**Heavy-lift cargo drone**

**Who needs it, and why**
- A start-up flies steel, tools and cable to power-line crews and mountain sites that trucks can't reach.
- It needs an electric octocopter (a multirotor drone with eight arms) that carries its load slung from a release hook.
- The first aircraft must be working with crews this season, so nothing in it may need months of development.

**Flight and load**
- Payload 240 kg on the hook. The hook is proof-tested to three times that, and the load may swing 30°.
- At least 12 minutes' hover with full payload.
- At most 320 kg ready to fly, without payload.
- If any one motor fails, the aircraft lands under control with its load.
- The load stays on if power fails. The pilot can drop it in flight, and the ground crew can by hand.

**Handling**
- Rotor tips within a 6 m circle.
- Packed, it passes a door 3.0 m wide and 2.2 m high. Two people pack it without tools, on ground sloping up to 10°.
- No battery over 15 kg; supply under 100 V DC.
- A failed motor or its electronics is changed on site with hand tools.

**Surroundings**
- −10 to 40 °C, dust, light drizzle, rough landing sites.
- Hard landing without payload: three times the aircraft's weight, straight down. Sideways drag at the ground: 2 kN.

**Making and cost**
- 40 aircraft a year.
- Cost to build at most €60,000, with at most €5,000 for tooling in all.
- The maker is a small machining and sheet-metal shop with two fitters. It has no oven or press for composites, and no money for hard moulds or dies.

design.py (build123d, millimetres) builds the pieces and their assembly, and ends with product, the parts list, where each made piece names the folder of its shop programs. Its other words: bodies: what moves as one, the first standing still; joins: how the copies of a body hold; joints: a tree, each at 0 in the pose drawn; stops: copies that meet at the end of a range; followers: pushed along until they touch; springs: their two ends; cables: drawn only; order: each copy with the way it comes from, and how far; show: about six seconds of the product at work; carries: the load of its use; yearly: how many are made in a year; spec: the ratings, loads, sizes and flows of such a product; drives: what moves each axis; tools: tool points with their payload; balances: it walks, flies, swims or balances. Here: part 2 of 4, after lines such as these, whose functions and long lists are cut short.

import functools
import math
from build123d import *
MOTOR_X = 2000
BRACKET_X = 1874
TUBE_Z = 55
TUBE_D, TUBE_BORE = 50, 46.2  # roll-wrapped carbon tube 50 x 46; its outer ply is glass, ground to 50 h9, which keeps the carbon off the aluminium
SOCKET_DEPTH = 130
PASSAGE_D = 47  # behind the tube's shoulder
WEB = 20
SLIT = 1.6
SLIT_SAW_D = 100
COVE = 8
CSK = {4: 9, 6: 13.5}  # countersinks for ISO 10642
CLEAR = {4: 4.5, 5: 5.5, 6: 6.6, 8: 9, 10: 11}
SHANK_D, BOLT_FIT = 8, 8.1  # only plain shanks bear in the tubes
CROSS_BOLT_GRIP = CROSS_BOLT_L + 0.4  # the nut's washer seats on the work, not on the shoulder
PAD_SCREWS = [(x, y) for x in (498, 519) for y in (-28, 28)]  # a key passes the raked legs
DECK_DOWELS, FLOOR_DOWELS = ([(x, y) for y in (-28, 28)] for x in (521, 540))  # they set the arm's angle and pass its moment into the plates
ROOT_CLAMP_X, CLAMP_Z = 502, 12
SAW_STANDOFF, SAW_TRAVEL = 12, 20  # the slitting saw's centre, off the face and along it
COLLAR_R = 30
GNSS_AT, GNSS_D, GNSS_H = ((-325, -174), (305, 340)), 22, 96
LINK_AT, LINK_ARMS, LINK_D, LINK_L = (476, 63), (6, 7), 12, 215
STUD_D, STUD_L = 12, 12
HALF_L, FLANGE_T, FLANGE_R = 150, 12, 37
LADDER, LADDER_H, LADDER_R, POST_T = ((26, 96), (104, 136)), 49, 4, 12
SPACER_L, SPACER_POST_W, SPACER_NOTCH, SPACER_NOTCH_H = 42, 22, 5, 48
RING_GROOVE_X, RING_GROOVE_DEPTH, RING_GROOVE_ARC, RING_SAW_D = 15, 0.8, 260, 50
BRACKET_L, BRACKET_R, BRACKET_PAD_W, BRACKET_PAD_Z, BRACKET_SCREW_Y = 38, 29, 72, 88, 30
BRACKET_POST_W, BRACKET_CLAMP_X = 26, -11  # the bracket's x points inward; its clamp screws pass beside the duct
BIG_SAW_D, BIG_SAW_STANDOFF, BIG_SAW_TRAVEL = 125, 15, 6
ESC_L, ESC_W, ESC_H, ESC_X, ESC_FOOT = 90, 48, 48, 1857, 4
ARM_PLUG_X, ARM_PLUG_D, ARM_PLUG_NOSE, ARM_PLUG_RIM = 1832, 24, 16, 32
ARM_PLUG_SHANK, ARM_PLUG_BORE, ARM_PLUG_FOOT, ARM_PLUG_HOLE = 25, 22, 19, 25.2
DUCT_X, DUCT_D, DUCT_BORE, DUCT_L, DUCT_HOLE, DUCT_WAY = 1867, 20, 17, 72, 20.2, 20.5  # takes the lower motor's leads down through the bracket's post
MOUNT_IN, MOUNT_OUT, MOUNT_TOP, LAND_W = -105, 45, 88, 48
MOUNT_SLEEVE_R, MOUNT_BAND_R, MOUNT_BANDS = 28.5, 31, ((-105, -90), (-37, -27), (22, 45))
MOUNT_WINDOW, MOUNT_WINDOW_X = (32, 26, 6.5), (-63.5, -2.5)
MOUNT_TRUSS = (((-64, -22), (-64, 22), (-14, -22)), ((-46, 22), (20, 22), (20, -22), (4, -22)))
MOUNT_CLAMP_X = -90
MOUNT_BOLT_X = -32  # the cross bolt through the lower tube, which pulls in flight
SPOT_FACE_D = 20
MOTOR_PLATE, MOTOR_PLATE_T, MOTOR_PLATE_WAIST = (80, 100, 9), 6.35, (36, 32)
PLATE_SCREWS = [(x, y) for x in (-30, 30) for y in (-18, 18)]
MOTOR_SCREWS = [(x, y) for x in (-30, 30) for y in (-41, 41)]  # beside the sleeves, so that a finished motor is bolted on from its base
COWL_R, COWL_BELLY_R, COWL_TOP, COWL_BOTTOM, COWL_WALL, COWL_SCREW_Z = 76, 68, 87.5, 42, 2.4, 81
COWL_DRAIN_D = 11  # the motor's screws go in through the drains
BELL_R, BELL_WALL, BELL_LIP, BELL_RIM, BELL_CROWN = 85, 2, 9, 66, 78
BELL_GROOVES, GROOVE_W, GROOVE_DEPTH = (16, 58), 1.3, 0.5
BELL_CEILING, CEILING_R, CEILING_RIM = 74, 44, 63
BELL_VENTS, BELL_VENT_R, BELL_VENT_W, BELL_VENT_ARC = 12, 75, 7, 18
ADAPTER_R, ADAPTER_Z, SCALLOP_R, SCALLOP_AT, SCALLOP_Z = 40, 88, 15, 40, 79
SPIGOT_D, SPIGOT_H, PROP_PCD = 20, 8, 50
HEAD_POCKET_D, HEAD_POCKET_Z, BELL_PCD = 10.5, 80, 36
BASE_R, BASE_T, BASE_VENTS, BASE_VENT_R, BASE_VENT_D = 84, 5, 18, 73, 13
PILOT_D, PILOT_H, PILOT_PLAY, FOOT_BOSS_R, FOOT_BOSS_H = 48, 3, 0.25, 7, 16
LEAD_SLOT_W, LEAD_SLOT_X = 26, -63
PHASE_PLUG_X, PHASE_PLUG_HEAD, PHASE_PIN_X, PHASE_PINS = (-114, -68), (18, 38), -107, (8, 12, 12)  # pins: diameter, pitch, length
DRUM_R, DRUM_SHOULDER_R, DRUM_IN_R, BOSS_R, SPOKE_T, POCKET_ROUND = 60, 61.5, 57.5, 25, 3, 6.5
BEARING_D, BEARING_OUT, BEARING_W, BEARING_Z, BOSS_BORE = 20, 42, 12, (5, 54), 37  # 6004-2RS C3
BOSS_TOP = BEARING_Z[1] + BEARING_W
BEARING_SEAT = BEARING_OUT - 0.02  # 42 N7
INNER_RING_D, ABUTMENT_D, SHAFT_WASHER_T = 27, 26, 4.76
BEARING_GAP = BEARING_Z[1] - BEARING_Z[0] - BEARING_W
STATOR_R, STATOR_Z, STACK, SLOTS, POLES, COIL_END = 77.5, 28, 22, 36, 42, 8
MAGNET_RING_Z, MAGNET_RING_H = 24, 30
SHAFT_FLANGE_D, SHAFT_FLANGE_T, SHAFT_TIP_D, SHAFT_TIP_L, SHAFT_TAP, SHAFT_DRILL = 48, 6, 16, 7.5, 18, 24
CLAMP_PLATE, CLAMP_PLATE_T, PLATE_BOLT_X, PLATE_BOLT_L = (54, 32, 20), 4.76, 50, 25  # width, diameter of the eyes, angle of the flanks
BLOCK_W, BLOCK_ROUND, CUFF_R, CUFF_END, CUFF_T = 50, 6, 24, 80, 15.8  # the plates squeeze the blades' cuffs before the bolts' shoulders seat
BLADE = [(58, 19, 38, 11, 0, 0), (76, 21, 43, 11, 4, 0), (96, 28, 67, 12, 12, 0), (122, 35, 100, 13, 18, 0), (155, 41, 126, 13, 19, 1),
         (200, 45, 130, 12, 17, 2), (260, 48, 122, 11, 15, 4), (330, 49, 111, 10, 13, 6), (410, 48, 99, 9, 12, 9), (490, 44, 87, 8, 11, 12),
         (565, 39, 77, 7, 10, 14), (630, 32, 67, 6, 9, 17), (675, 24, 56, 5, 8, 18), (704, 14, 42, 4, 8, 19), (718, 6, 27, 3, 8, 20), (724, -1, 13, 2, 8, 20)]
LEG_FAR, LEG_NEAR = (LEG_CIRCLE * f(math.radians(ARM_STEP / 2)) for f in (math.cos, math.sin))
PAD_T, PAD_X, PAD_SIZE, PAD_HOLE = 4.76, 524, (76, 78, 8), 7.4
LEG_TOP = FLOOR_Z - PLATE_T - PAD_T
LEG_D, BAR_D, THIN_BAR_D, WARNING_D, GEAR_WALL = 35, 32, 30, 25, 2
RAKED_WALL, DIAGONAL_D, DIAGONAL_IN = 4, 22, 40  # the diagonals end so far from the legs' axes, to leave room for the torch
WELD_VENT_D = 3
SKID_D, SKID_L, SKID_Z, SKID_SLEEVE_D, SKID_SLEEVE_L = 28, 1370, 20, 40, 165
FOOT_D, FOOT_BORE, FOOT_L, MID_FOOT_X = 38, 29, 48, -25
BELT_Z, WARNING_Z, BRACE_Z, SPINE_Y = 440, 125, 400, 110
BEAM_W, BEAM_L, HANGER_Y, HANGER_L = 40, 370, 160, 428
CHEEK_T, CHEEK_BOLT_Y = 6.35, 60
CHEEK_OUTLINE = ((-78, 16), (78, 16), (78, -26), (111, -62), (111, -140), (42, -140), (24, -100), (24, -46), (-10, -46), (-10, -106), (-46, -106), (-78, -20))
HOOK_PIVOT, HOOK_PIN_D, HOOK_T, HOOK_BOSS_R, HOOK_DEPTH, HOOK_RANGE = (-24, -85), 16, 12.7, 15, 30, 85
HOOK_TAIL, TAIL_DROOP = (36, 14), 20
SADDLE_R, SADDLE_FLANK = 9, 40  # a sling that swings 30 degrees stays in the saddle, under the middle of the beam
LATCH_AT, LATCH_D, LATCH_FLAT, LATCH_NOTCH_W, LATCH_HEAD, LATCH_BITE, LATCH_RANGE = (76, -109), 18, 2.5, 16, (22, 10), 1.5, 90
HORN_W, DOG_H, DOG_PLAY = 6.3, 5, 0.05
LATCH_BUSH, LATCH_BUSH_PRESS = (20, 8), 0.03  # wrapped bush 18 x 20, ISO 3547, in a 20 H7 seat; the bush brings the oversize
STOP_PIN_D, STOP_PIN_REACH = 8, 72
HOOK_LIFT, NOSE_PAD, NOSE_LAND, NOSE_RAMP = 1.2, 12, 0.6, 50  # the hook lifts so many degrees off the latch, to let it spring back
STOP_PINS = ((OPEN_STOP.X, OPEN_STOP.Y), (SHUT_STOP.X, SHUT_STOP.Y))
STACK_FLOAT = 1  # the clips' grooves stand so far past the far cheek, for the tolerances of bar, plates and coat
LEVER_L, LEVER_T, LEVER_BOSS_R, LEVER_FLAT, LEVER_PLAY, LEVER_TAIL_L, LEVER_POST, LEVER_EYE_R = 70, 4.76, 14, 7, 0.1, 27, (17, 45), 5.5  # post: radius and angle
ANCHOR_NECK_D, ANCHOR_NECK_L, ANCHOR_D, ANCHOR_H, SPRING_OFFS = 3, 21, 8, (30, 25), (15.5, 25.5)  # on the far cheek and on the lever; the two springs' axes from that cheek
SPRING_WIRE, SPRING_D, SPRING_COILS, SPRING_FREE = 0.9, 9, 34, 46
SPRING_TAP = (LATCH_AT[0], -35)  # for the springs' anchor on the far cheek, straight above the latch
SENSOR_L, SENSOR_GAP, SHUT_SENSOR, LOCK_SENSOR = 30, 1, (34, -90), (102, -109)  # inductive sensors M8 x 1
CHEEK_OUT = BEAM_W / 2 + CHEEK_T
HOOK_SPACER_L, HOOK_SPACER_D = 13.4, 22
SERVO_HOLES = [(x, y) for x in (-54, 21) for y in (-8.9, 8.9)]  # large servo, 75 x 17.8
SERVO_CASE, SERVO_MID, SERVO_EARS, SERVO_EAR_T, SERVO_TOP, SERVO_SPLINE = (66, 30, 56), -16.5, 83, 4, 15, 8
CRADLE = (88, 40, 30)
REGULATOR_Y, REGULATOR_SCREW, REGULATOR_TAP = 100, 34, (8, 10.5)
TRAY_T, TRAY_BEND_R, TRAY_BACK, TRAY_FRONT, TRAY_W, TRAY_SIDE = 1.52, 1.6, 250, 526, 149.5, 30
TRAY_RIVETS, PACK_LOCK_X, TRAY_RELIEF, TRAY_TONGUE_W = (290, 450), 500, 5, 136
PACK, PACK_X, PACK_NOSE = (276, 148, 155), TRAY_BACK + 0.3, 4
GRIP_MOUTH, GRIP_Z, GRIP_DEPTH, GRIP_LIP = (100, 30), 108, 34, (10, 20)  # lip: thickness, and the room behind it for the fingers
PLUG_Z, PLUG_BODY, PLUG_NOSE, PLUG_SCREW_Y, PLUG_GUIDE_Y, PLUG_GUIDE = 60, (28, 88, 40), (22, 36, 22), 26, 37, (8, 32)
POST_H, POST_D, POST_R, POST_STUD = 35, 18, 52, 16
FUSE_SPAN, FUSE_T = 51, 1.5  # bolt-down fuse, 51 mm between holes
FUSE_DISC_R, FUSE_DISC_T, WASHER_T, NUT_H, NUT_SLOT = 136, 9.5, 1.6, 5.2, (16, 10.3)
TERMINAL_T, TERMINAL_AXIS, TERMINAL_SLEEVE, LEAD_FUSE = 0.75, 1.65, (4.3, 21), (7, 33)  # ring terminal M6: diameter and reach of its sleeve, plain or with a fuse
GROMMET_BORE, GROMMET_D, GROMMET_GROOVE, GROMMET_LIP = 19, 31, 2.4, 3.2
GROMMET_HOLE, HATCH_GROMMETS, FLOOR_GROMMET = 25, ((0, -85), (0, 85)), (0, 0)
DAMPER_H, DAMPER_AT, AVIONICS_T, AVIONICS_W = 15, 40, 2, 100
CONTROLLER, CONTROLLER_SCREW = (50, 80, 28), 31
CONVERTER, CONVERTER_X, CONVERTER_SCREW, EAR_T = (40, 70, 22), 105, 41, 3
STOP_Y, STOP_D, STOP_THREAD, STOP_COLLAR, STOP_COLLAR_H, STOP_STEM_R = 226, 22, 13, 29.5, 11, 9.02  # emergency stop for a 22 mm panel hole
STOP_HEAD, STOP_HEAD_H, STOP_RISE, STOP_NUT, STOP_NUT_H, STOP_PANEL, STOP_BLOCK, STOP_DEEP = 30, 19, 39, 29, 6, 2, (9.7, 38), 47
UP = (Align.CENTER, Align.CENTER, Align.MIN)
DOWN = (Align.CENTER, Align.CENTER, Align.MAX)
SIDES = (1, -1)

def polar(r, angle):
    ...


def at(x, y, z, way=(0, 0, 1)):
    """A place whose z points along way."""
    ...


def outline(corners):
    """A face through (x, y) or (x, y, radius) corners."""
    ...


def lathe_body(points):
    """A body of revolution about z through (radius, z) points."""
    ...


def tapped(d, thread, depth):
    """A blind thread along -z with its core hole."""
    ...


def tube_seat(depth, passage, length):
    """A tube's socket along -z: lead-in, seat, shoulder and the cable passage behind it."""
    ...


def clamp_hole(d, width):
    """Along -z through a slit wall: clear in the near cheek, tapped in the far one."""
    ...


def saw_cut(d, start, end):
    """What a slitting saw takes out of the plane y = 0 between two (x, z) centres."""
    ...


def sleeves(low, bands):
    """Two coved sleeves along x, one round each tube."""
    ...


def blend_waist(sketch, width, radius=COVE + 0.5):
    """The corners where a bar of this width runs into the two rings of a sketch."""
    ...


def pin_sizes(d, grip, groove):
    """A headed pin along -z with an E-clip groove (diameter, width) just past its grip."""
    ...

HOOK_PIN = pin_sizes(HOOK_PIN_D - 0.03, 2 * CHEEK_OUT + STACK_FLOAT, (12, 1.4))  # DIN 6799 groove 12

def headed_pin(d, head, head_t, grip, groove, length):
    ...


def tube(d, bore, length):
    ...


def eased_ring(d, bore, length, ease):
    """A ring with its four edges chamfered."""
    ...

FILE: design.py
def twin_clamp(section, length, post_w, screw_x):
    """A section drawn along the tubes, bored for both, and slit between them for two screws."""
    with BuildPart() as clamp:
        extrude(Plane.YZ * section, amount=length / 2, both=True)
        with Locations([at(length / 2, 0, s * TUBE_Z, (1, 0, 0)) for s in SIDES]):
            add(tube_seat(length, None, length), mode=Mode.SUBTRACT)
        with Locations([at(screw_x, 0, s * CLAMP_Z, (0, 1, 0)) for s in SIDES]):
            add(clamp_hole(5, post_w), mode=Mode.SUBTRACT)
        add(saw_cut(BIG_SAW_D, *[(length / 2 + BIG_SAW_STANDOFF, s * BIG_SAW_TRAVEL) for s in SIDES]), mode=Mode.SUBTRACT)
    return clamp.part


def twin_rings(r, post_w):
    with BuildSketch() as rings:
        Rectangle(post_w, 2 * TUBE_Z)
        with GridLocations(0, 2 * TUBE_Z, 1, 2):
            Circle(r)
        fillet(*blend_waist(rings, post_w))
    return rings.sketch


RING_SAW_PATH = COLLAR_R - RING_GROOVE_DEPTH + RING_SAW_D / 2


def ring_groove():
    """What a saw sweeps on its way round the upper ring; the groove runs out before the post."""
    start, floor = 90 - RING_GROOVE_ARC / 2, COLLAR_R - RING_GROOVE_DEPTH
    with BuildSketch() as groove:
        with BuildLine():
            for r in (floor, floor + RING_SAW_D):
                CenterArc((0, TUBE_Z), r, start, RING_GROOVE_ARC)
            for angle, sweep in ((start, -180), (start + RING_GROOVE_ARC, 180)):
                CenterArc(Vector(0, TUBE_Z) + polar(RING_SAW_PATH, angle), RING_SAW_D / 2, angle, sweep)
        make_face()
    return groove.sketch


def make_spacer_clamp():
    with BuildPart() as clamp:
        add(twin_clamp(twin_rings(COLLAR_R, SPACER_POST_W), SPACER_L, SPACER_POST_W, 0))
        with BuildSketch(Plane.XZ):
            with GridLocations(SPACER_L + 2 * SPACER_NOTCH, 0, 2, 1):
                RectangleRounded(4 * SPACER_NOTCH, SPACER_NOTCH_H, SPACER_NOTCH)
        extrude(amount=COLLAR_R, both=True, mode=Mode.SUBTRACT)
        with BuildSketch(*[Plane.YZ.offset(s * RING_GROOVE_X) for s in SIDES]), PolarLocations(0, 2):
            add(ring_groove())
        extrude(amount=SLIT / 2, both=True, mode=Mode.SUBTRACT)
    return clamp.part


def make_controller_bracket():
    pad = [(BRACKET_R, TUBE_Z), (BRACKET_R, TUBE_Z + 8, 12), (BRACKET_PAD_W / 2, BRACKET_PAD_Z - 13, 4), (BRACKET_PAD_W / 2, BRACKET_PAD_Z, 1.5)]
    with BuildSketch() as section:
        add(twin_rings(BRACKET_R, BRACKET_POST_W))
        for turn in (0, 180):
            add(outline(pad + [(-y, *rest) for y, *rest in pad[::-1]]), rotation=turn)
    with BuildPart() as bracket:
        add(twin_clamp(section.sketch, BRACKET_L, BRACKET_POST_W, BRACKET_CLAMP_X))
        with Locations((BRACKET_X - DUCT_X, 0, 0)):
            Cylinder(DUCT_WAY / 2, 2 * BRACKET_PAD_Z, mode=Mode.SUBTRACT)
        with Locations([at(0, y * BRACKET_SCREW_Y, s * BRACKET_PAD_Z, (0, 0, s)) for y in SIDES for s in SIDES]):
            add(tapped(4, 9.5, 12), mode=Mode.SUBTRACT)
    return bracket.part


MOUNT_PROFILE = [(a, b, MOUNT_BAND_R) for a, b in MOUNT_BANDS]


def make_motor_mount():
    with BuildPart() as mount:
        with BuildSketch(Plane.XZ):
            with Locations([((MOUNT_IN + MOUNT_OUT) / 2, s * (TUBE_Z + MOUNT_TOP) / 2) for s in SIDES]):
                Rectangle(MOUNT_OUT - MOUNT_IN, MOUNT_TOP - TUBE_Z)
        extrude(amount=LAND_W / 2, both=True)
        with BuildSketch(Plane.XZ):
            with Locations(((MOUNT_IN + MOUNT_OUT) / 2, 0)):
                Rectangle(MOUNT_OUT - MOUNT_IN, 2 * TUBE_Z)
            for window in MOUNT_TRUSS:
                add(outline([(*corner, LADDER_R) for corner in window]), mode=Mode.SUBTRACT)
        extrude(amount=WEB / 2, both=True)
        add(sleeves(MOUNT_SLEEVE_R, MOUNT_PROFILE))
        with BuildSketch(Plane.XZ):
            with Locations([(x, -TUBE_Z) for x in MOUNT_WINDOW_X]):
                RectangleRounded(*MOUNT_WINDOW)
        extrude(amount=FLANGE_R, both=True, mode=Mode.SUBTRACT)
        with Locations([at(MOUNT_IN, 0, s * TUBE_Z, (-1, 0, 0)) for s in SIDES]):
            add(tube_seat(SOCKET_DEPTH, PASSAGE_D, MOUNT_OUT - MOUNT_IN), mode=Mode.SUBTRACT)
        with Locations([at(MOUNT_CLAMP_X, 0, s * CLAMP_Z, (0, 1, 0)) for s in SIDES]):
            add(clamp_hole(6, WEB), mode=Mode.SUBTRACT)
        add(saw_cut(SLIT_SAW_D, *[(MOUNT_IN - SAW_STANDOFF, s * SAW_TRAVEL) for s in SIDES]), mode=Mode.SUBTRACT)
        with Locations([at(x, y, s * MOUNT_TOP, (0, 0, s)) for x, y in PLATE_SCREWS for s in SIDES]):
            Cylinder(3, MOUNT_TOP - TUBE_Z - 8, align=DOWN, mode=Mode.SUBTRACT)
        with Locations(at(MOUNT_BOLT_X, 0, -TUBE_Z, (0, 1, 0))):
            Cylinder(BOLT_FIT / 2, 2 * FLANGE_R, mode=Mode.SUBTRACT)
        with Locations([at(MOUNT_BOLT_X, s * CROSS_BOLT_GRIP / 2, -TUBE_Z, (0, s, 0)) for s in SIDES]):
            Cylinder(SPOT_FACE_D / 2, COVE, align=UP, mode=Mode.SUBTRACT)
        with Locations([at(0, s * LAND_W / 2, COWL_SCREW_Z, (0, s, 0)) for s in SIDES]):
            add(tapped(4, 8.5, 10.5), mode=Mode.SUBTRACT)
    return mount.part


def make_motor_plate():
    length, width, round_off = MOTOR_PLATE
    with BuildPart() as plate:
        with BuildSketch():
            RectangleRounded(length, width, round_off)
            with GridLocations(0, 2 * width, 1, 2):
                RectangleRounded(MOTOR_PLATE_WAIST[0], 2 * (width - MOTOR_PLATE_WAIST[1]), round_off, mode=Mode.SUBTRACT)
            Circle((PILOT_D + PILOT_PLAY) / 2, mode=Mode.SUBTRACT)
            with Locations(MOTOR_SCREWS):
                Circle(CLEAR[6] / 2, mode=Mode.SUBTRACT)
        extrude(amount=MOTOR_PLATE_T)
        with Locations([(x, y, MOTOR_PLATE_T) for x, y in PLATE_SCREWS]):
            CounterSinkHole(CLEAR[6] / 2, CSK[6] / 2, counter_sink_angle=90)
    return plate.part


COWL_CHEEK = LAND_W / 2 + 0.1


def make_cowl():
    """A horseshoe under the upper motor that closes the upper tube."""
    def bowl(wall):
        return lathe_body([(0, COWL_BOTTOM + wall), (COWL_BELLY_R - wall, COWL_BOTTOM + wall, 10 - wall), (COWL_R - wall, COWL_TOP), (0, COWL_TOP)])

    def channel(wall):
        wide, narrow, knee = MOUNT_BAND_R + 0.6 + wall, COWL_CHEEK + wall, TUBE_Z + 12
        half = [(wide, 0), (wide, knee + wall / 2), (narrow, knee + wall / 2 + wide - narrow), (narrow, 2 * COWL_TOP)]
        return extrude(Plane.YZ.offset(MOUNT_OUT + 0.5 + wall) * outline(half + [(-y, z) for y, z in half[::-1]]), amount=-2 * COWL_R, mode=Mode.PRIVATE)

    with BuildPart() as cowl:
        add(bowl(0))
        add(channel(0), mode=Mode.SUBTRACT)
        add(bowl(COWL_WALL) - channel(COWL_WALL), mode=Mode.SUBTRACT)
        with Locations(at(0, 0, COWL_SCREW_Z, (0, 1, 0))):
            Cylinder(CLEAR[4] / 2, 2 * COWL_R, mode=Mode.SUBTRACT)
        with Locations([at(0, s * (COWL_CHEEK + COWL_WALL), COWL_SCREW_Z, (0, s, 0)) for s in SIDES]):
            Cylinder(4.3, COWL_R, align=UP, mode=Mode.SUBTRACT)
        with Locations([(x, y, COWL_BOTTOM) for x, y in MOTOR_SCREWS]):
            Cylinder(COWL_DRAIN_D / 2, 3 * COWL_WALL, mode=Mode.SUBTRACT)
    return cowl.part


def make_end_plug():
    core, rib = PASSAGE_D / 2 - 0.3, PASSAGE_D / 2 + 0.7
    ribs = [corner for z in (-2, -6, -10) for corner in ((core, z), (rib, z), (rib, z - 1.5), (core, z - 3))]
    return lathe_body([(0, 6), (8, 6), (9, 4), (17, 4), (18, 5), (TUBE_D / 2 - 1, 5), (TUBE_D / 2, 4), (TUBE_D / 2, 0), (core, 0),
                       *ribs, (core, -14), (21, -14), (21, 1), (0, 1)])


def make_motor_controller():
    with BuildPart() as case:
        with BuildSketch():
            RectangleRounded(ESC_L, ESC_W, 8)
        extrude(amount=ESC_H)
        chamfer(case.faces().sort_by(Axis.Z)[-1].edges(), 4)
        with Locations((0, 0, ESC_H)), GridLocations(0, 7, 1, 5):
            Box(ESC_L, 3.5, 8, align=DOWN, mode=Mode.SUBTRACT)
        with Locations([at(-8, s * ESC_W / 2, 22, (0, s, 0)) for s in SIDES]):
            Cylinder(9, 3, align=UP)  # status lamp
        with BuildSketch(), Locations((BRACKET_X - ESC_X, 0)):
            RectangleRounded(BRACKET_L - 8, BRACKET_PAD_W, 5)
            with GridLocations(0, 2 * BRACKET_SCREW_Y, 1, 2):
                Circle(CLEAR[4] / 2, mode=Mode.SUBTRACT)
        extrude(amount=ESC_FOOT)
        with Locations((ARM_PLUG_X - ESC_X, 0, 0)):
            Cylinder(ARM_PLUG_D / 2 + 0.2, ARM_PLUG_NOSE + 0.5, align=UP, mode=Mode.SUBTRACT)
        with Locations((MOTOR_X - ESC_X, 0, 0)):
            with Locations((PHASE_PLUG_X[0] - 0.5, 0, 0)):
                Box(PHASE_PLUG_HEAD[0], PHASE_PLUG_HEAD[1] + 1, MOTOR_PLATE_T + BASE_T + 0.5, align=(Align.MIN, Align.CENTER, Align.MIN), mode=Mode.SUBTRACT)
            with Locations((PHASE_PIN_X, 0, 0)), GridLocations(0, PHASE_PINS[1], 1, 3):
                Cylinder(PHASE_PINS[0] / 2 + 0.2, MOTOR_PLATE_T + BASE_T + PHASE_PINS[2] + 1, align=UP, mode=Mode.SUBTRACT)
    return case.part


def make_arm_plug():
    """Glued into the tube, on z from the tube's axis; the controller is set down on its nose."""
    crown, mouth, bore, shank = TUBE_D / 2, BRACKET_PAD_Z - TUBE_Z, ARM_PLUG_BORE / 2, ARM_PLUG_SHANK / 2
    tip, r = mouth + ARM_PLUG_NOSE, ARM_PLUG_D / 2
    return lathe_body([(bore, ARM_PLUG_FOOT), (shank, ARM_PLUG_FOOT), (shank, crown), (ARM_PLUG_RIM / 2, crown), (ARM_PLUG_RIM / 2, mouth - 0.5), (r, mouth - 0.5),
                       (r, tip - 1), (r - 1, tip), (0, tip), (0, mouth - 2), (bore, mouth - 2)])


# ---------------------------------------------------------------- motor and propeller

BASE_VENT_AT = [polar(BASE_VENT_R, 180 + 360 / BASE_VENTS * k) for k in range(1, BASE_VENTS)]
DRUM_TOP = STATOR_Z + STACK
CARRIER_OUTSIDE = [(BASE_R, 0), (BASE_R, BASE_T), (DRUM_SHOULDER_R, BASE_T), (DRUM_SHOULDER_R, STATOR_Z), (DRUM_R, STATOR_Z), (DRUM_R, DRUM_TOP - 0.5),
                   (DRUM_R - 0.5, DRUM_TOP), (BOSS_R, DRUM_TOP), (BOSS_R, BOSS_TOP)]


PILOT_OUTSIDE = [(PILOT_D / 2 - 0.5, -PILOT_H), (PILOT_D / 2, 0.5 - PILOT_H), (PILOT_D / 2, 0)]


def carrier_pocket():
    with BuildSketch() as pocket:
        Circle(DRUM_IN_R)
        Circle(BOSS_R + 0.5, mode=Mode.SUBTRACT)
        with Locations((SPOKE_T / 2, SPOKE_T / 2)):
            Rectangle(DRUM_R, DRUM_R, align=Align.MIN, mode=Mode.INTERSECT)
        fillet(pocket.vertices(), POCKET_ROUND)
    return pocket.sketch


def foot_bosses():
    """They run from the drum's wall round the tapped holes, and are coved into it."""
    with BuildSketch() as bosses:
        Circle(DRUM_IN_R + 1)
        with BuildSketch(mode=Mode.SUBTRACT) as hollow:
            Circle(DRUM_IN_R)
            with Locations(MOTOR_SCREWS):
                Circle(FOOT_BOSS_R, mode=Mode.SUBTRACT)
            fillet([v for v in hollow.vertices() if abs(v.Y) > FOOT_BOSS_R and math.hypot(v.X, v.Y) > DRUM_IN_R - 0.01], POCKET_ROUND)
    return bosses.sketch


def make_stator_carrier():
    seat, low = BEARING_SEAT / 2, BEARING_Z[0] + BEARING_W
    inside = [(seat + 0.5, BOSS_TOP), (seat, BOSS_TOP - 0.5), (seat, BEARING_Z[1]), (BOSS_BORE / 2, BEARING_Z[1]), (BOSS_BORE / 2, low), (seat, low),
              (seat, 0.5 - PILOT_H), (seat + 0.5, -PILOT_H)]
    with BuildPart() as carrier:
        add(lathe_body(PILOT_OUTSIDE + CARRIER_OUTSIDE + inside))
        with BuildSketch(Plane.XY.offset(BASE_T)), PolarLocations(0, 4):
            add(carrier_pocket())
        extrude(amount=DRUM_TOP, mode=Mode.SUBTRACT)
        extrude(foot_bosses(), amount=FOOT_BOSS_H)
        with Locations(MOTOR_SCREWS):
            Hole(3)
        with BuildSketch():
            with Locations(BASE_VENT_AT):
                Circle(BASE_VENT_D / 2)
            with Locations((LEAD_SLOT_X - 20, 0)):
                RectangleRounded(40, LEAD_SLOT_W, POCKET_ROUND)
        extrude(amount=BASE_T, mode=Mode.SUBTRACT)
    return carrier.part


def make_phase_plug():
    """Potted on the winding's three tails and glued into the carrier's slot, so that nothing loose passes under the bell's lip."""
    (start, end), foot = PHASE_PLUG_X, 0.5 - MOTOR_PLATE_T
    with BuildPart() as plug:
        with BuildSketch(Plane.XY.offset(foot)):
            with Locations(((start + end) / 2, 0)):
                RectangleRounded(end - start, LEAD_SLOT_W - 0.1, 2)
            with Locations((start + PHASE_PLUG_HEAD[0] / 2, 0)):
                RectangleRounded(*PHASE_PLUG_HEAD, 2)
        extrude(amount=BASE_T - foot)
        with Locations((end, 0, BASE_T)):
            Box(10, LEAD_SLOT_W + 4, 2, align=(Align.MAX, Align.CENTER, Align.MIN))
        with Locations((PHASE_PIN_X, 0, BASE_T)), GridLocations(0, PHASE_PINS[1], 1, 3):
            Cylinder(PHASE_PINS[0] / 2, PHASE_PINS[2], align=UP)
        chamfer(plug.edges().group_by(Axis.Z)[-1], 1)
    return plug.part


BELL_SCREWS = [polar(BELL_PCD / 2, 90 * k) for k in range(4)]
PROP_SCREWS = [polar(PROP_PCD / 2, 45 + 90 * k) for k in range(4)]
BELL_OUTSIDE = [(BELL_R, BELL_LIP), (BELL_R, BELL_RIM - 2), (BELL_R - 2, BELL_RIM), (ADAPTER_R, BELL_CROWN), (ADAPTER_R, ADAPTER_Z), (SPIGOT_D / 2, ADAPTER_Z),
                (SPIGOT_D / 2, ADAPTER_Z + SPIGOT_H - 0.5), (SPIGOT_D / 2 - 0.5, ADAPTER_Z + SPIGOT_H)]
BELL_INSIDE = [(BELL_R - BELL_WALL + 0.5, BELL_LIP), (BELL_R - BELL_WALL, BELL_LIP + 0.5), (BELL_R - BELL_WALL, MAGNET_RING_Z + MAGNET_RING_H),
               (BELL_R - BELL_WALL - 1, MAGNET_RING_Z + MAGNET_RING_H), (BELL_R - BELL_WALL - 1, CEILING_RIM), (CEILING_R, BELL_CEILING)]
BELL_SEAT_TOP = BELL_CEILING + SHAFT_TIP_L + 0.5


def bell_vent():
    return SlotArc(CenterArc((0, 0), BELL_VENT_R, -BELL_VENT_ARC / 2, BELL_VENT_ARC), BELL_VENT_W)


def make_bell():
    # Each bell is balanced on its shaft, with its magnets, to grade 6.3.
    centre = [(0, ADAPTER_Z + SPIGOT_H), (0, BELL_SEAT_TOP), (SHAFT_TIP_D / 2, BELL_SEAT_TOP), (SHAFT_TIP_D / 2, BELL_CEILING)]
    vent = bell_vent()
    with BuildPart() as bell:
        add(lathe_body(BELL_OUTSIDE + centre + BELL_INSIDE[::-1]))
        with Locations([(0, 0, z) for z in BELL_GROOVES]):
            add(tube(2 * BELL_R + 2, 2 * (BELL_R - GROOVE_DEPTH), GROOVE_W), mode=Mode.SUBTRACT)
        with BuildSketch(Plane.XY.offset(CEILING_RIM)), PolarLocations(0, BELL_VENTS):
            add(vent)
        extrude(amount=BELL_CROWN, mode=Mode.SUBTRACT)
        with Locations((0, 0, SCALLOP_Z)), PolarLocations(SCALLOP_AT, 4):
            Cylinder(SCALLOP_R, ADAPTER_Z, align=UP, mode=Mode.SUBTRACT)
        with Locations(PROP_SCREWS):
            Hole(3)
        with Locations([(x, y, ADAPTER_Z) for x, y in BELL_SCREWS]):
            CounterBoreHole(CLEAR[6] / 2, HEAD_POCKET_D / 2, ADAPTER_Z - HEAD_POCKET_Z)
    return bell.part


SHAFT_TOP = BELL_CEILING + SHAFT_TIP_L
SHAFT_R, SHAFT_TIP_R = (BEARING_D + 0.01) / 2, (SHAFT_TIP_D - 0.02) / 2  # 20 k5, 16 g6
SHAFT_FOOT, FLANGE_FOOT = BEARING_Z[0] + 0.5, BELL_CEILING - SHAFT_FLANGE_T
SHAFT_SEAT = [(SHAFT_R - 0.5, SHAFT_FOOT), (SHAFT_R, SHAFT_FOOT + 1), (SHAFT_R, BOSS_TOP), (ABUTMENT_D / 2, BOSS_TOP)]
SHAFT_SPIGOT = [(SHAFT_TIP_R - 0.5, SHAFT_TOP), (SHAFT_TIP_R, SHAFT_TOP - 0.5), (SHAFT_TIP_R, BELL_CEILING), (SHAFT_FLANGE_D / 2, BELL_CEILING)]
SHAFT_NECK = [(ABUTMENT_D / 2, FLANGE_FOOT - 1), (ABUTMENT_D / 2 + 1, FLANGE_FOOT), (SHAFT_FLANGE_D / 2, FLANGE_FOOT)]

def make_motor_shaft():
    """Its flange is bolted under the bell; the screw in its foot clamps both inner rings and their spacer."""
    with BuildPart() as shaft:
        add(lathe_body([(0, SHAFT_FOOT), *SHAFT_SEAT, *SHAFT_NECK, *SHAFT_SPIGOT[::-1], (0, SHAFT_TOP)]))
        with Locations(at(0, 0, SHAFT_FOOT, (0, 0, -1))):
            add(tapped(8, SHAFT_TAP, SHAFT_DRILL), mode=Mode.SUBTRACT)
        with Locations([(x, y, BELL_CEILING) for x, y in BELL_SCREWS]):
            Cylinder(3, SHAFT_FLANGE_T + 1, align=DOWN, mode=Mode.SUBTRACT)
    return shaft.part


SPACER_BORE = BEARING_D + 0.4


def make_bearing_spacer():
    return tube(ABUTMENT_D, SPACER_BORE, BEARING_GAP)


def make_shaft_washer():
    return tube(ABUTMENT_D, CLEAR[8], SHAFT_WASHER_T)


def make_stator():
    coil = extrude(Plane.YZ * RectangleRounded(10, STACK + 2 * COIL_END, 4), amount=10.5)
    with BuildPart() as stator:
        with BuildSketch(Plane.XY.offset(STATOR_Z)):
            Circle(DRUM_R + 4)
            Circle(DRUM_R + 0.03, mode=Mode.SUBTRACT)
            with PolarLocations(DRUM_R + 10, SLOTS):
                Rectangle(14, 5)
            with PolarLocations(STATOR_R - 1, SLOTS):
                Rectangle(1.6, 10.5)
        extrude(amount=STACK)
        with Locations((0, 0, STATOR_Z)):
            Cone(DRUM_R + 0.5, DRUM_R, 0.5, align=UP, mode=Mode.SUBTRACT)
        with Locations((0, 0, STATOR_Z + STACK / 2)), PolarLocations(DRUM_R + 4.5, SLOTS):
            add(coil)
    return stator.part


def make_magnet_ring():
    with BuildPart() as ring:
        with Locations((0, 0, MAGNET_RING_Z)):
            add(eased_ring(2 * (BELL_R - BELL_WALL) - 0.08, 2 * STATOR_R + 7, MAGNET_RING_H, 0.3))
        with Locations((0, 0, STATOR_Z)), PolarLocations(STATOR_R + 0.5, POLES):
            Box(3.4, 9.5, STACK, align=(Align.MIN, Align.CENTER, Align.MIN))
    return ring.part


PIVOT_FIT, SPIGOT_FIT = SHANK_D + 0.03, SPIGOT_D + 0.03
PIVOTS = [(s * PLATE_BOLT_X, 0) for s in SIDES]
BLOCK_CORNER = Vector(BLOCK_W / 2 - BLOCK_ROUND - PLATE_BOLT_X, BLOCK_W / 2 - BLOCK_ROUND)
BLADE_RANGE = math.degrees(math.atan2(BLOCK_CORNER.Y, BLOCK_CORNER.X) - math.asin((CUFF_R + BLOCK_ROUND) / BLOCK_CORNER.length))  # the cuff meets the hub block's corner


def blade_section(r, lead, chord, thickness, twist, rise, hand):
    """A cambered aerofoil across x; the leading edge lies toward hand * y."""
    lift, run = math.sin(math.radians(twist)), math.cos(math.radians(twist))

    def point(s, side):
        h = side * thickness * 1.3 * math.sqrt(s) * (1 - s) + chord * min(twist, 8) / 80 * s * (1 - s)
        along = lead - s * chord
        return r, hand * (along * run - h * lift), rise + along * lift + h * run

    stations = (0.03, 0.12, 0.3, 0.55, 0.8)
    points = [point(1, 0), *(point(s, 1) for s in stations[::-1]), point(0, 0), *(point(s, -1) for s in stations), point(1, 0)]
    steps = [0, 2, 4, 6, 7.5, 8.5, 9.2, 9.9, 10.9, 12.4, 14.4, 16.4, 18.4]
    return Wire([Edge.make_spline(points[:7], parameters=steps[:7]), Edge.make_spline(points[6:], parameters=steps[6:])])


def propeller(hand):
    """One blade, on x from the rotor's axis. Its cuff has a steel bush for the pivot bolt and a friction facing on each side."""
    with BuildPart() as blade:
        with BuildSketch() as cuff:
            with Locations((PLATE_BOLT_X, 0)):
                Circle(CUFF_R)
                Rectangle(CUFF_END - PLATE_BOLT_X, 2 * CUFF_R, align=(Align.MIN, Align.CENTER))
            fillet(cuff.vertices().group_by(Axis.X)[-1], 2)
        extrude(amount=CUFF_T / 2, both=True)
        add(Solid.make_loft([blade_section(*row, hand) for row in BLADE]))
        with Locations((PLATE_BOLT_X, 0, 0)):
            Hole(PIVOT_FIT / 2)
    return blade.part


def make_propeller_ccw():
    return propeller(1)


def make_propeller_cw():
    return propeller(-1)


def make_clamp_plate():
    """Its flanks run straight from the hub block to the eyes, with no notch where the blades bend it once a turn."""
    width, eye, flank = CLAMP_PLATE
    tip = PLATE_BOLT_X + eye / 2 / math.sin(math.radians(flank))
    knee = tip - width / 2 / math.tan(math.radians(flank))
    half = [(knee, -width / 2, 9), (tip, 0, eye / 2), (knee, width / 2, 9)]
    with BuildPart() as plate:
        with BuildSketch():
            add(outline(half + [(-x, -y, r) for x, y, r in half]))
            for spots, d in (([(0, 0)], SPIGOT_FIT), (PROP_SCREWS, CLEAR[6]), (PIVOTS, PIVOT_FIT)):
                with Locations(*spots):
                    Circle(d / 2, mode=Mode.SUBTRACT)
        extrude(amount=CLAMP_PLATE_T)
    return plate.part


def make_hub_block():
    """Keeps the two clamp plates apart, and stops the blades when they are folded."""
    with BuildPart() as block:
        with BuildSketch():
            RectangleRounded(BLOCK_W, BLOCK_W, BLOCK_ROUND)
            Circle(SPIGOT_FIT / 2, mode=Mode.SUBTRACT)
            with Locations(PROP_SCREWS):
                Circle(CLEAR[6] / 2, mode=Mode.SUBTRACT)
        extrude(amount=CUFF_T)
    return block.part


# ---------------------------------------------------------------- undercarriage

def raked(x, z):
    """The point at height z on the near raked leg that stands at x."""
    return x, -LEG_FAR + (LEG_FAR - LEG_NEAR) * (z - SKID_Z) / (LEG_TOP - SKID_Z), z


def across(point):
    return point[0], -point[1], point[2]


def raked_leg(x):
    return raked(x, SKID_Z), raked(x, LEG_TOP), LEG_D


def upright_leg(x):
    return (x, -LEG_FAR, SKID_Z), (x, -LEG_FAR, LEG_TOP), LEG_D


def end_bar(x):
    return raked(x, BELT_Z), across(raked(x, BELT_Z)), BAR_D


def corner_bar(s):
    return (raked(s * LEG_FAR, BELT_Z), (s * LEG_NEAR, -LEG_FAR, BELT_Z), THIN_BAR_D), [raked_leg(s * LEG_FAR), upright_leg(s * LEG_NEAR), end_bar(s * LEG_FAR)]


SKID_LINE = (-LEG_FAR, -LEG_FAR, SKID_Z), (LEG_FAR, -LEG_FAR, SKID_Z), FOOT_D
SIDE_BAR = (-LEG_NEAR, -LEG_FAR, BELT_Z), (LEG_NEAR, -LEG_FAR, BELT_Z), BAR_D
END_LEGS = [raked_leg(-LEG_FAR), (across(raked(-LEG_FAR, SKID_Z)), across(raked(-LEG_FAR, LEG_TOP)), LEG_D)]
LOW_BAR = raked(-LEG_FAR, WARNING_Z), across(raked(-LEG_FAR, WARNING_Z)), WARNING_D
DIAGONAL = (-LEG_FAR, LOW_BAR[0][1] + DIAGONAL_IN, WARNING_Z), (-LEG_FAR, -raked(-LEG_FAR, BELT_Z)[1] - DIAGONAL_IN, BELT_Z), DIAGONAL_D
# Each member: (from, to, diameter), and the members that it is notched for.
MEMBERS = {
    "Raked leg": (raked_leg(-LEG_FAR), [SKID_LINE]),
    "Upright leg": (upright_leg(-LEG_NEAR), [SKID_LINE]),
    "End bar": (end_bar(-LEG_FAR), END_LEGS),
    "Side bar": (SIDE_BAR, [upright_leg(-LEG_NEAR), upright_leg(LEG_NEAR)]),
    "Left corner bar": corner_bar(-1),
    "Right corner bar": corner_bar(1),
    "Brace": (((-LEG_NEAR, -LEG_FAR, BRACE_Z), (MID_FOOT_X + 5, -LEG_FAR, SKID_Z), THIN_BAR_D), [upright_leg(-LEG_NEAR), SKID_LINE]),
    "Spine bar": (((-LEG_FAR, -SPINE_Y, BELT_Z), (-BEAM_W / 2, -SPINE_Y, BELT_Z), THIN_BAR_D), [end_bar(-LEG_FAR)]),
    "Cross bar": (((0, -LEG_FAR, BELT_Z), (0, -BEAM_L / 2, BELT_Z), THIN_BAR_D), [SIDE_BAR]),
    "Warning bar": (LOW_BAR, END_LEGS),
    "Diagonal": (DIAGONAL, [LOW_BAR, end_bar(-LEG_FAR)]),
}
RAKE = math.degrees(math.atan2(LEG_FAR - LEG_NEAR, LEG_TOP - SKID_Z))


def member_plane(name):
    """Where a member lies: z along it, x as nearly upright as it can be, and outward on an upright leg."""
    a, b = (Vector(p) for p in MEMBERS[name][0][:2])
    way = (b - a).normalized()
    up = Vector(0, -1, 0) if abs(way.Z) > 0.999 else Vector(0, 0, 1)
    return Plane(a, x_dir=up - way * up.dot(way), z_dir=way)


def member_length(name):
    return math.dist(*MEMBERS[name][0][:2])


def vent_place(name):
    """How far along a member the hole lies that lets the air out while it is welded shut."""
    return round(member_length(name) / 4, -1)


def notches(name):
    """(point, direction, diameter) of each notch in the member's own frame; the point lies on the other tube's axis, nearest this one."""
    plane, found = member_plane(name), []
    for a, b, d in MEMBERS[name][1]:
        a, b = (plane.to_local_coords(Vector(p)) for p in (a, b))
        way = (b - a).normalized()
        found.append((a - way * ((a.X * way.X + a.Y * way.Y) / (way.X ** 2 + way.Y ** 2)), way, d))
    return found


def member(name):
    d, length, mitre = MEMBERS[name][0][2], member_length(name), RAKE * (name == "Raked leg")
    with BuildPart() as bar:
        add(tube(d, d - 2 * (RAKED_WALL if name == "Raked leg" else GEAR_WALL), length + d))
        split(bisect_by=Plane((0, 0, length), z_dir=(math.sin(math.radians(mitre)), 0, math.cos(math.radians(mitre)))), keep=Keep.BOTTOM)
        for point, way, notch in notches(name):
            with Locations(at(*point, way)):
                # An end bar stops at its leg, and so does the corner bar's notch for it.
                Cylinder(notch / 2, 8 * d, align=UP if "corner" in name and notch == BAR_D else (Align.CENTER,) * 3, mode=Mode.SUBTRACT)
        with Locations(at(0, 0, vent_place(name), (-1, 0, 0))):
            Cylinder(WELD_VENT_D / 2, d, align=UP, mode=Mode.SUBTRACT)
    return bar.part


def make_raked_leg():
    return member("Raked leg")


def make_upright_leg():
    return member("Upright leg")


def make_end_bar():
    return member("End bar")


def make_side_bar():
    return member("Side bar")


def make_left_corner_bar():
    return member("Left corner bar")


def make_right_corner_bar():
    return member("Right corner bar")


def make_brace():
    return member("Brace")


def make_spine_bar():
    return member("Spine bar")


def make_cross_bar():
    return member("Cross bar")


def make_warning_bar():
    return member("Warning bar")


def make_diagonal():
    return member("Diagonal")


def make_leg_pad():
    with BuildPart() as pad:
        with BuildSketch():
            with Locations((PAD_X, 0)):
                RectangleRounded(*PAD_SIZE)
            with Locations(PAD_SCREWS + FLOOR_DOWELS):
                Circle(PAD_HOLE / 2, mode=Mode.SUBTRACT)
        extrude(amount=PAD_T)
    return pad.part


def cross_drilled(d, bore, length, hole_z):
    with BuildPart() as body:
        add(tube(d, bore, length))
        with Locations(at(0, 0, hole_z, (0, 1, 0))):
            Cylinder(CLEAR[5] / 2, 2 * d, mode=Mode.SUBTRACT)
    return body.part


def make_foot_collar():
    return cross_drilled(FOOT_D, FOOT_BORE, FOOT_L, FOOT_L / 2)


def make_skid():
    return cross_drilled(SKID_D, SKID_D - 2 * GEAR_WALL, SKID_L, SKID_L / 2 + MID_FOOT_X)


def make_skid_sleeve():
    r, bore = SKID_SLEEVE_D / 2, SKID_D / 2 - 0.4
    return lathe_body([(0, 6), (r, 6, 4), (r, 16 - SKID_SLEEVE_L), (r - 3, 6 - SKID_SLEEVE_L), (bore, 6 - SKID_SLEEVE_L), (bore, 0), (0, 0)])


def make_hook_beam():
    with BuildPart() as beam:
        Box(BEAM_W, BEAM_L, BEAM_W)
        with Locations([at(0, s * CHEEK_BOLT_Y, 0, (1, 0, 0)) for s in SIDES] + [Pos(0, s * HANGER_Y, 0) for s in SIDES]):
            Cylinder(CLEAR[10] / 2, 2 * BEAM_W, mode=Mode.SUBTRACT)
        with Locations([(0, REGULATOR_Y + s * REGULATOR_SCREW, BEAM_W / 2) for s in SIDES]):
            add(tapped(4, *REGULATOR_TAP), mode=Mode.SUBTRACT)
    return beam.part


# ---------------------------------------------------------------- cargo hook

SERVO_TAPS = [(LATCH_AT[0] + y, LATCH_AT[1] - x) for x, y in SERVO_HOLES]
LEVER_STOP = SERVO_TAPS[2]  # the far cheek's use for one of the servo's holes
CHEEK_TAPS = [*SERVO_TAPS, SPRING_TAP]
CHEEK_BORES = [(HOOK_PIVOT, HOOK_PIN_D + 0.02), (LATCH_AT, LATCH_BUSH[0]), *((p, STOP_PIN_D - 0.03) for p in STOP_PINS)]


def cheek_blank():
    with BuildSketch() as blank:
        add(outline([(*corner, 8) for corner in CHEEK_OUTLINE]))
        with Locations([(s * CHEEK_BOLT_Y, 0) for s in SIDES]):
            Circle(CLEAR[10] / 2, mode=Mode.SUBTRACT)
    return blank.sketch


def make_hook_cheek():
    with BuildPart() as cheek:
        extrude(cheek_blank(), amount=CHEEK_T)
        for spot, d in CHEEK_BORES + [(p, 5) for p in CHEEK_TAPS] + [(p, 8) for p in (SHUT_SENSOR, LOCK_SENSOR)]:
            with Locations(spot):
                Hole(d / 2)
    return cheek.part


NOSE_TIP, NOSE_SEAT = LATCH_AT[0] + LATCH_BITE, LATCH_AT[1] + LATCH_D / 2


def hook_blank(stock=0):
    """The ramp on the nose turns the latch aside when the hook is pushed shut; if the nose isn't home, the latch throws it back open.
    The pad under it is ground after hardening; stock is what the laser leaves there."""
    y, z = HOOK_PIVOT
    ramp = [(NOSE_TIP - (z - NOSE_SEAT - NOSE_LAND) / math.tan(math.radians(NOSE_RAMP)), z, 6), (NOSE_TIP, NOSE_SEAT + NOSE_LAND)]
    pad = [(NOSE_TIP, NOSE_SEAT - stock), (NOSE_TIP - NOSE_PAD, NOSE_SEAT - stock), (NOSE_TIP - NOSE_PAD - 6, NOSE_SEAT + 1.5, 6)]
    foot, lip = polar(SADDLE_R, SADDLE_FLANK - 90), SADDLE_R / math.tan(math.radians(SADDLE_FLANK))
    with BuildSketch() as blank:
        flank = [(0, z), (foot[0], z + foot[1]), (math.hypot(lip, SADDLE_R), z, 6)]
        add(outline([(y, z), *flank, *ramp, *pad, (20, z - HOOK_DEPTH, 30), (y + 12, z - HOOK_DEPTH, 12), (y - 10, z - 10)]))
        with Locations((0, z)):
            Circle(SADDLE_R, mode=Mode.SUBTRACT)
        with Locations(Location(HOOK_PIVOT, TAIL_DROOP)):
            Circle(HOOK_BOSS_R)
            SlotCenterPoint((-HOOK_TAIL[0] / 2, 0), (0, 0), HOOK_TAIL[1])
    return blank.sketch


def make_hook():
    with BuildPart() as hook:
        extrude(hook_blank(), amount=HOOK_T)
        with Locations(HOOK_PIVOT):
            Hole((HOOK_PIN_D + 0.02) / 2)
    return hook.part


def make_hook_pin():
    return headed_pin(**HOOK_PIN)


def make_hook_spacer():
    return tube(HOOK_SPACER_D, HOOK_PIN_D + 0.5, HOOK_SPACER_L)


LEVER_SEAT = 2 * CHEEK_OUT + STACK_FLOAT
LATCH_PIN = {**pin_sizes(LATCH_D - 0.04, LEVER_SEAT + LEVER_T, HOOK_PIN["groove"]), "head": LATCH_HEAD[0], "head_t": LATCH_HEAD[1]}
DOG_CORNER = HORN_W / 2 + DOG_PLAY


def make_latch_shaft():
    """The hook's nose rests on what the notch leaves; a quarter turn lets it fall past.
    The servo's horn only pushes on the head's two dogs, so that the hook or a hand can turn the latch ahead of it."""
    with BuildPart() as latch:
        add(headed_pin(**LATCH_PIN))
        with Locations((-LATCH_FLAT, 0, -CHEEK_OUT)):
            Box(LATCH_D, 2 * LATCH_D, LATCH_NOTCH_W, align=(Align.MIN, Align.CENTER, Align.CENTER), mode=Mode.SUBTRACT)
        with Locations((LEVER_FLAT, 0, -LEVER_SEAT)):
            Box(LATCH_D, LATCH_D, LATCH_D, align=(Align.MIN, Align.CENTER, Align.MAX), mode=Mode.SUBTRACT)
        with BuildSketch(Plane.XY.offset(LATCH_HEAD[1])):
            Circle(LATCH_HEAD[0])
            with PolarLocations(0, 2), Locations((DOG_CORNER, DOG_CORNER)):
                Rectangle(LATCH_HEAD[0], LATCH_HEAD[0], align=Align.MIN, mode=Mode.SUBTRACT)
        extrude(amount=-DOG_H, mode=Mode.SUBTRACT)
    return latch.part


STOP_OFF, STOP_HEAD_R = Vector(*LEVER_STOP) - Vector(*LATCH_AT), 4.25
LEVER_W = 2 * (-STOP_OFF.X - STOP_HEAD_R)
TAIL_ANGLE = -90 - 2 * math.degrees(math.atan2(-STOP_OFF.X, -STOP_OFF.Y))


def make_release_lever():
    """Pulled down, it opens the hook without power; level, it shows that the latch is home. One screw's head stops its tail and its arm."""
    with BuildPart() as lever:
        with BuildSketch():
            Circle(LEVER_BOSS_R)
            for length, angle, width in ((LEVER_L, 0, LEVER_W), (LEVER_TAIL_L, TAIL_ANGLE, LEVER_W), (*LEVER_POST, 2 * LEVER_EYE_R)):
                SlotCenterPoint(polar(length / 2, angle), (0, 0), width)
            with BuildSketch(mode=Mode.SUBTRACT):
                Circle(LATCH_PIN["d"] / 2 + LEVER_PLAY)
                with Locations((0, -LEVER_FLAT - LEVER_PLAY)):
                    Rectangle(LATCH_D, LATCH_D, align=(Align.CENTER, Align.MAX), mode=Mode.SUBTRACT)
            with Locations(polar(*LEVER_POST)):
                Circle(2.5, mode=Mode.SUBTRACT)
        extrude(amount=LEVER_T)
    return lever.part


def make_spring_anchor(height):
    r, neck = ANCHOR_D / 2, ANCHOR_NECK_D / 2
    foot = height - ANCHOR_NECK_L
    return lathe_body([(0, -4.5), (2.5, -4.5), (2.5, 0), (r, 0), (r, foot), (neck, foot), (neck, height + 0.5), (r - 1, height + 0.5), (r - 1, height + 2), (0, height + 2)])


SPRING_EYES = Vector(*SPRING_TAP), Vector(*LATCH_AT) + Vector(*polar(*LEVER_POST))
SPRING_WAY = (SPRING_EYES[1] - SPRING_EYES[0]).normalized()
SPRING_ENDS = [eye + SPRING_WAY * s * ANCHOR_NECK_D / 2 for eye, s in zip(SPRING_EYES, SIDES)]
SPRING_L = (SPRING_ENDS[1] - SPRING_ENDS[0]).length


def make_latch_spring():
    return tube(SPRING_D, SPRING_D - 2 * SPRING_WIRE, SPRING_L)


def make_servo_cradle():
    with BuildPart() as cradle:
        with BuildSketch():
            with Locations((SERVO_MID, 0)):
                RectangleRounded(*CRADLE[:2], 5)
                RectangleRounded(SERVO_CASE[0] + 0.8, SERVO_CASE[1] + 0.8, 1, mode=Mode.SUBTRACT)
            with Locations(SERVO_HOLES):
                Circle(CLEAR[5] / 2, mode=Mode.SUBTRACT)
        extrude(amount=CRADLE[2])
    return cradle.part


def make_servo_case():
    with BuildPart() as case:
        with Locations((SERVO_MID, 0, SERVO_TOP)):
            Box(*SERVO_CASE, align=DOWN)
        fillet(case.edges().filter_by(Axis.Z), 1.5)
        with BuildSketch():
            with Locations((SERVO_MID, 0)):
                RectangleRounded(SERVO_EARS, SERVO_CASE[1], 2.4)
            with Locations(SERVO_HOLES):
                Circle(CLEAR[5] / 2, mode=Mode.SUBTRACT)
        extrude(amount=SERVO_EAR_T)
        Cylinder(9, SERVO_TOP + 2, align=UP)
        with Locations((0, 0, SERVO_TOP + 2)):
            Hole(SERVO_SPLINE / 2 + 0.05, 6)
    return case.part


def make_servo_output():
    hub = SERVO_TOP + 2.5
    with BuildPart() as output:
        with Locations((0, 0, hub)):
            Cylinder(SERVO_SPLINE / 2, 6.5, align=DOWN)
            Cylinder(7, 6, align=UP)
            Box(20, HORN_W, 11, align=UP)  # bar horn
    return output.part


# ---------------------------------------------------------------- bought electrics

def flanged_box(size, screw_y):
    """A potted module with a screw ear at each end."""
    with BuildPart() as box:
        with BuildSketch():
            RectangleRounded(size[0], size[1], 4)
        extrude(amount=size[2])
        chamfer(box.faces().sort_by(Axis.Z)[-1].edges(), 2)
        with BuildSketch():
            RectangleRounded(16, 2 * screw_y + 11, 4)
            with GridLocations(0, 2 * screw_y, 1, 2):
                Circle(CLEAR[4] / 2, mode=Mode.SUBTRACT)
        extrude(amount=EAR_T)
    return box.part


def make_converter():
    return flanged_box(CONVERTER, CONVERTER_SCREW)


def make_flight_controller():
    return flanged_box((CONTROLLER[1], CONTROLLER[0], CONTROLLER[2]), CONTROLLER_SCREW)


def make_hook_regulator():
    return flanged_box((36, 56, 40), REGULATOR_SCREW)


def make_battery_pack():
    length, width, height = PACK
    with BuildPart() as pack:
        with BuildSketch(Plane.YZ.offset(PACK_X)), Locations((0, height / 2)):
            RectangleRounded(width, height, 8)
        extrude(amount=length)
        chamfer(pack.faces().sort_by(Axis.X)[0].edges(), PACK_NOSE)
        with Locations((PACK_X, 0, 0)):
            Box(2 * (TRAY_RIVETS[1] + 15 - PACK_X), 12, 6, mode=Mode.SUBTRACT)  # passes over the tray's rivets
        with Locations((PACK_X, 0, PLUG_Z - TRAY_T)):
            Box(2 * (PLUG_NOSE[0] - 2), PLUG_NOSE[1] + 1, PLUG_NOSE[2] + 1, mode=Mode.SUBTRACT)
        with Locations([at(PACK_X, s * PLUG_GUIDE_Y, PLUG_Z - TRAY_T, (-1, 0, 0)) for s in SIDES]):
            CounterSinkHole(PLUG_GUIDE[0] / 2 + 0.1, PLUG_GUIDE[0] / 2 + 1.5, PLUG_GUIDE[1], 90)
        with BuildSketch(Plane.XZ):  # hand grip: the fingers curl up behind its lip
            with Locations((PACK_X + length - GRIP_DEPTH, GRIP_Z - GRIP_MOUTH[1] / 2)):
                Rectangle(GRIP_DEPTH, GRIP_MOUTH[1], align=Align.MIN)
                Rectangle(GRIP_DEPTH - GRIP_LIP[0], GRIP_MOUTH[1] + GRIP_LIP[1], align=Align.MIN)
        extrude(amount=GRIP_MOUTH[0] / 2, both=True, mode=Mode.SUBTRACT)
        with Locations(at(PACK_LOCK_X, 0, 0, (0, 0, -1))):
            Cylinder(3, 15, align=DOWN, mode=Mode.SUBTRACT)
    return pack.part


def make_battery_socket():
    with BuildPart() as socket:
        Box(*PLUG_BODY, align=(Align.MAX, Align.CENTER, Align.CENTER))
        with BuildSketch(Plane.YZ):
            RectangleRounded(*PLUG_NOSE[1:], 2)
        extrude(amount=PLUG_NOSE[0])
        chamfer(socket.faces().sort_by(Axis.X)[-1].edges(), 1.5)
        with BuildSketch(Plane.YZ), GridLocations(2 * PLUG_GUIDE_Y, 0, 2, 1):
            Circle(PLUG_GUIDE[0] / 2)  # steel pins, which lead the pack in and hold its inner end down
        extrude(amount=PLUG_GUIDE[1])
        chamfer(socket.edges().group_by(Axis.X)[-1], 2)
        with Locations([at(0, s * PLUG_SCREW_Y, 0, (1, 0, 0)) for s in SIDES]):
            Hole(2, 9)
    return socket.part


def make_insulating_post():
    with BuildPart() as post:
        with BuildSketch():
            RegularPolygon(POST_D / 2, 6)
        extrude(amount=POST_H)
        Cylinder(3, POST_STUD, align=DOWN)
        with Locations((0, 0, POST_H)):
            Hole(3, 14)
    return post.part


def make_fuse():
    with BuildPart() as fuse:
        with BuildSketch(), Locations((FUSE_SPAN / 2, 0)):
            SlotCenterToCenter(FUSE_SPAN, 14)
            with GridLocations(FUSE_SPAN, 0, 2, 1):
                Circle(3.2, mode=Mode.SUBTRACT)
        extrude(amount=FUSE_T)
        with Locations((FUSE_SPAN / 2, 0, 0)):
            Box(28, 17, 10, align=UP)
    return fuse.part


def make_cable_lug(palm, thickness, barrel, reach, axis):
    with BuildPart() as lug:
        with BuildSketch():
            SlotCenterPoint((palm / 3, 0), (0, 0), palm)
            Circle(3.2, mode=Mode.SUBTRACT)
        extrude(amount=thickness)
        with Locations((reach, 0, axis)):
            Box(reach - palm + 1, barrel, 2 * axis, align=(Align.MAX, Align.CENTER, Align.CENTER))
    return lug.part


def make_ring_terminal(d, reach):
    with BuildPart() as terminal:
        with BuildSketch():
            Circle(5.8)
            Rectangle(12, 2.8, align=(Align.MIN, Align.CENTER))
            Circle(3.2, mode=Mode.SUBTRACT)
        extrude(amount=TERMINAL_T)
        with Locations(at(11, 0, TERMINAL_AXIS, (1, 0, 0))):
            Cylinder(d / 2, reach - 11, align=UP)
    return terminal.part


def make_damper():
    # Hollow; its inside isn't drawn
    half = [(0, DAMPER_H / 2 + 10), (2, DAMPER_H / 2 + 10), (2, DAMPER_H / 2), (6, DAMPER_H / 2), (6, DAMPER_H / 2 - 2), (7.5, DAMPER_H / 6, 4)]
    return lathe_body([(r, DAMPER_H / 2 + s * z, *rest) for s in SIDES for r, z, *rest in half[::s]])


def make_grommet():
    with BuildPart() as grommet:
        with Locations((0, 0, GROMMET_LIP / 2), (0, 0, -GROMMET_GROOVE - GROMMET_LIP / 2)):
            Cylinder(GROMMET_D / 2, GROMMET_LIP)
        fillet(grommet.edges().filter_by(GeomType.CIRCLE), 0.4 * GROMMET_LIP)
        Cylinder(GROMMET_HOLE / 2, GROMMET_GROOVE, align=DOWN)
        Hole(GROMMET_BORE / 2)
        fillet(grommet.edges().filter_by(GeomType.CIRCLE).filter_by(lambda edge: abs(edge.radius - GROMMET_BORE / 2) < 0.01), 0.2 * GROMMET_LIP)
    return grommet.part


def antenna(d, length, foot_d):
    return lathe_body([(0, -STUD_L), (STUD_D / 2, -STUD_L), (STUD_D / 2, 0), (foot_d / 2, 0), (foot_d / 2, 16), (d / 2, 20), (d / 2, length, d / 3), (0, length)])


def make_satellite_antenna():
    return antenna(GNSS_D, GNSS_H, GNSS_D + 4)


def make_link_antenna():
    return antenna(LINK_D, LINK_L, LINK_D + 6)


def make_stop_switch():
    with BuildPart() as body:
        Cylinder(STOP_COLLAR / 2, STOP_COLLAR_H, align=UP)
        fillet(body.edges().group_by(Axis.Z)[-1], 1.2)
        Cylinder(STOP_D / 2, STOP_THREAD, align=DOWN)
        with Locations((0, 0, STOP_COLLAR_H)):
            Hole(STOP_STEM_R + 0.15, 6)
    return body.part


def make_stop_button():
    with BuildPart() as head:
        with Locations((0, 0, STOP_RISE)):
            Cylinder(STOP_HEAD / 2, STOP_HEAD_H, align=DOWN)
        fillet(head.edges().group_by(Axis.Z)[-1], STOP_HEAD_H / 2)
        fillet(head.edges().group_by(Axis.Z)[0], 1.5)
        with Locations((0, 0, STOP_COLLAR_H - 0.8)):
            Cylinder(STOP_STEM_R, STOP_HEAD_H, align=UP)
        with BuildSketch(Plane.XY.offset(STOP_RISE)):  # arrows that show the way to turn
            for a in (0, 120, 240):
                SlotArc(CenterArc((0, 0), 0.19 * STOP_HEAD, a, 60), 0.035 * STOP_HEAD)
                with Locations(Location(polar(0.19 * STOP_HEAD, a), a + 30)):
                    RegularPolygon(0.07 * STOP_HEAD, 3)
        extrude(amount=-0.7, mode=Mode.SUBTRACT)
    return head.part


def make_stop_nut():
    with BuildPart() as nut:
        with BuildSketch(Plane.XY.offset(-STOP_PANEL)):
            Circle(STOP_NUT / 2)
            Circle(STOP_D / 2, mode=Mode.SUBTRACT)
            with PolarLocations(STOP_NUT / 2, 12):
                Circle(0.05 * STOP_NUT, mode=Mode.SUBTRACT)
        extrude(amount=-STOP_NUT_H)
    return nut.part


def make_stop_contacts():
    with BuildPart() as contacts:
        with BuildSketch(Plane.XY.offset(-STOP_THREAD)):
            RectangleRounded(STOP_COLLAR, STOP_COLLAR, 2)
        extrude(amount=-6)
        with Locations((0, 0, -STOP_DEEP)):
            Box(*STOP_BLOCK, STOP_DEEP - STOP_THREAD - 6, align=UP)
        with Locations([(0, s * STOP_BLOCK[1] / 2, 8 - STOP_DEEP) for s in SIDES]):
            Box(4.5, 12, 4.5, mode=Mode.SUBTRACT)  # the wire goes in at the block's end
        for s in SIDES:
            with Locations((0, s * (STOP_BLOCK[1] / 2 - 5), 1 - STOP_DEEP)):
                Cylinder(3.25, 4, mode=Mode.SUBTRACT)
                Cylinder(2.75, 2.4, align=UP)  # terminal screw, sunk
                Box(5.5, 1, 1.6, mode=Mode.SUBTRACT)
    return contacts.part


# ---------------------------------------------------------------- standard parts

HEADS = {"ISO4762": {4: (7, 4, 3), 5: (8.5, 5, 4), 6: (10, 6, 5), 8: (13, 8, 6), 10: (16, 10, 8)},
         "ISO7380": {4: (7.6, 2.2, 2.5), 5: (9.5, 2.75, 3), 6: (10.5, 3.3, 4), 8: (14, 4.4, 5)},
         "ISO10642": {4: (8.96, 2.48, 2.5), 6: (13.44, 3.72, 4)}}
NUTS = {"ISO4032 M6": (6, 10, NUT_H), "ISO4035 M12": (12, 18, 6), "ISO10511 M4": (4, 7, 5), "ISO7040 M5": (5, 8, 6.2),
        "ISO7040 M6": (6, 10, 7), "ISO7040 M8": (8, 13, 9.2), "ISO4035 M8x1": (8, 13, 4), "ISO7040 M10": (10, 16, 11.4)}


@functools.cache
def make_screw(name):
    standard, size = name.split(" M")
    d, length = map(int, size.split("x"))
    across_head, high, key = HEADS[standard][d]
    r = across_head / 2
    head = {"ISO4762": [(d / 2, 0), (r, 0), (r, high)], "ISO10642": [(d / 2, -high), (r, 0)],
            "ISO7380": [(d / 2, 0), (r, 0), (r, 0.15 * high), (0.8 * r, 0.65 * high), (0.48 * r, high)]}[standard]
    return keyed_screw([(d / 2, -length), *head], key, 0.55 * high)
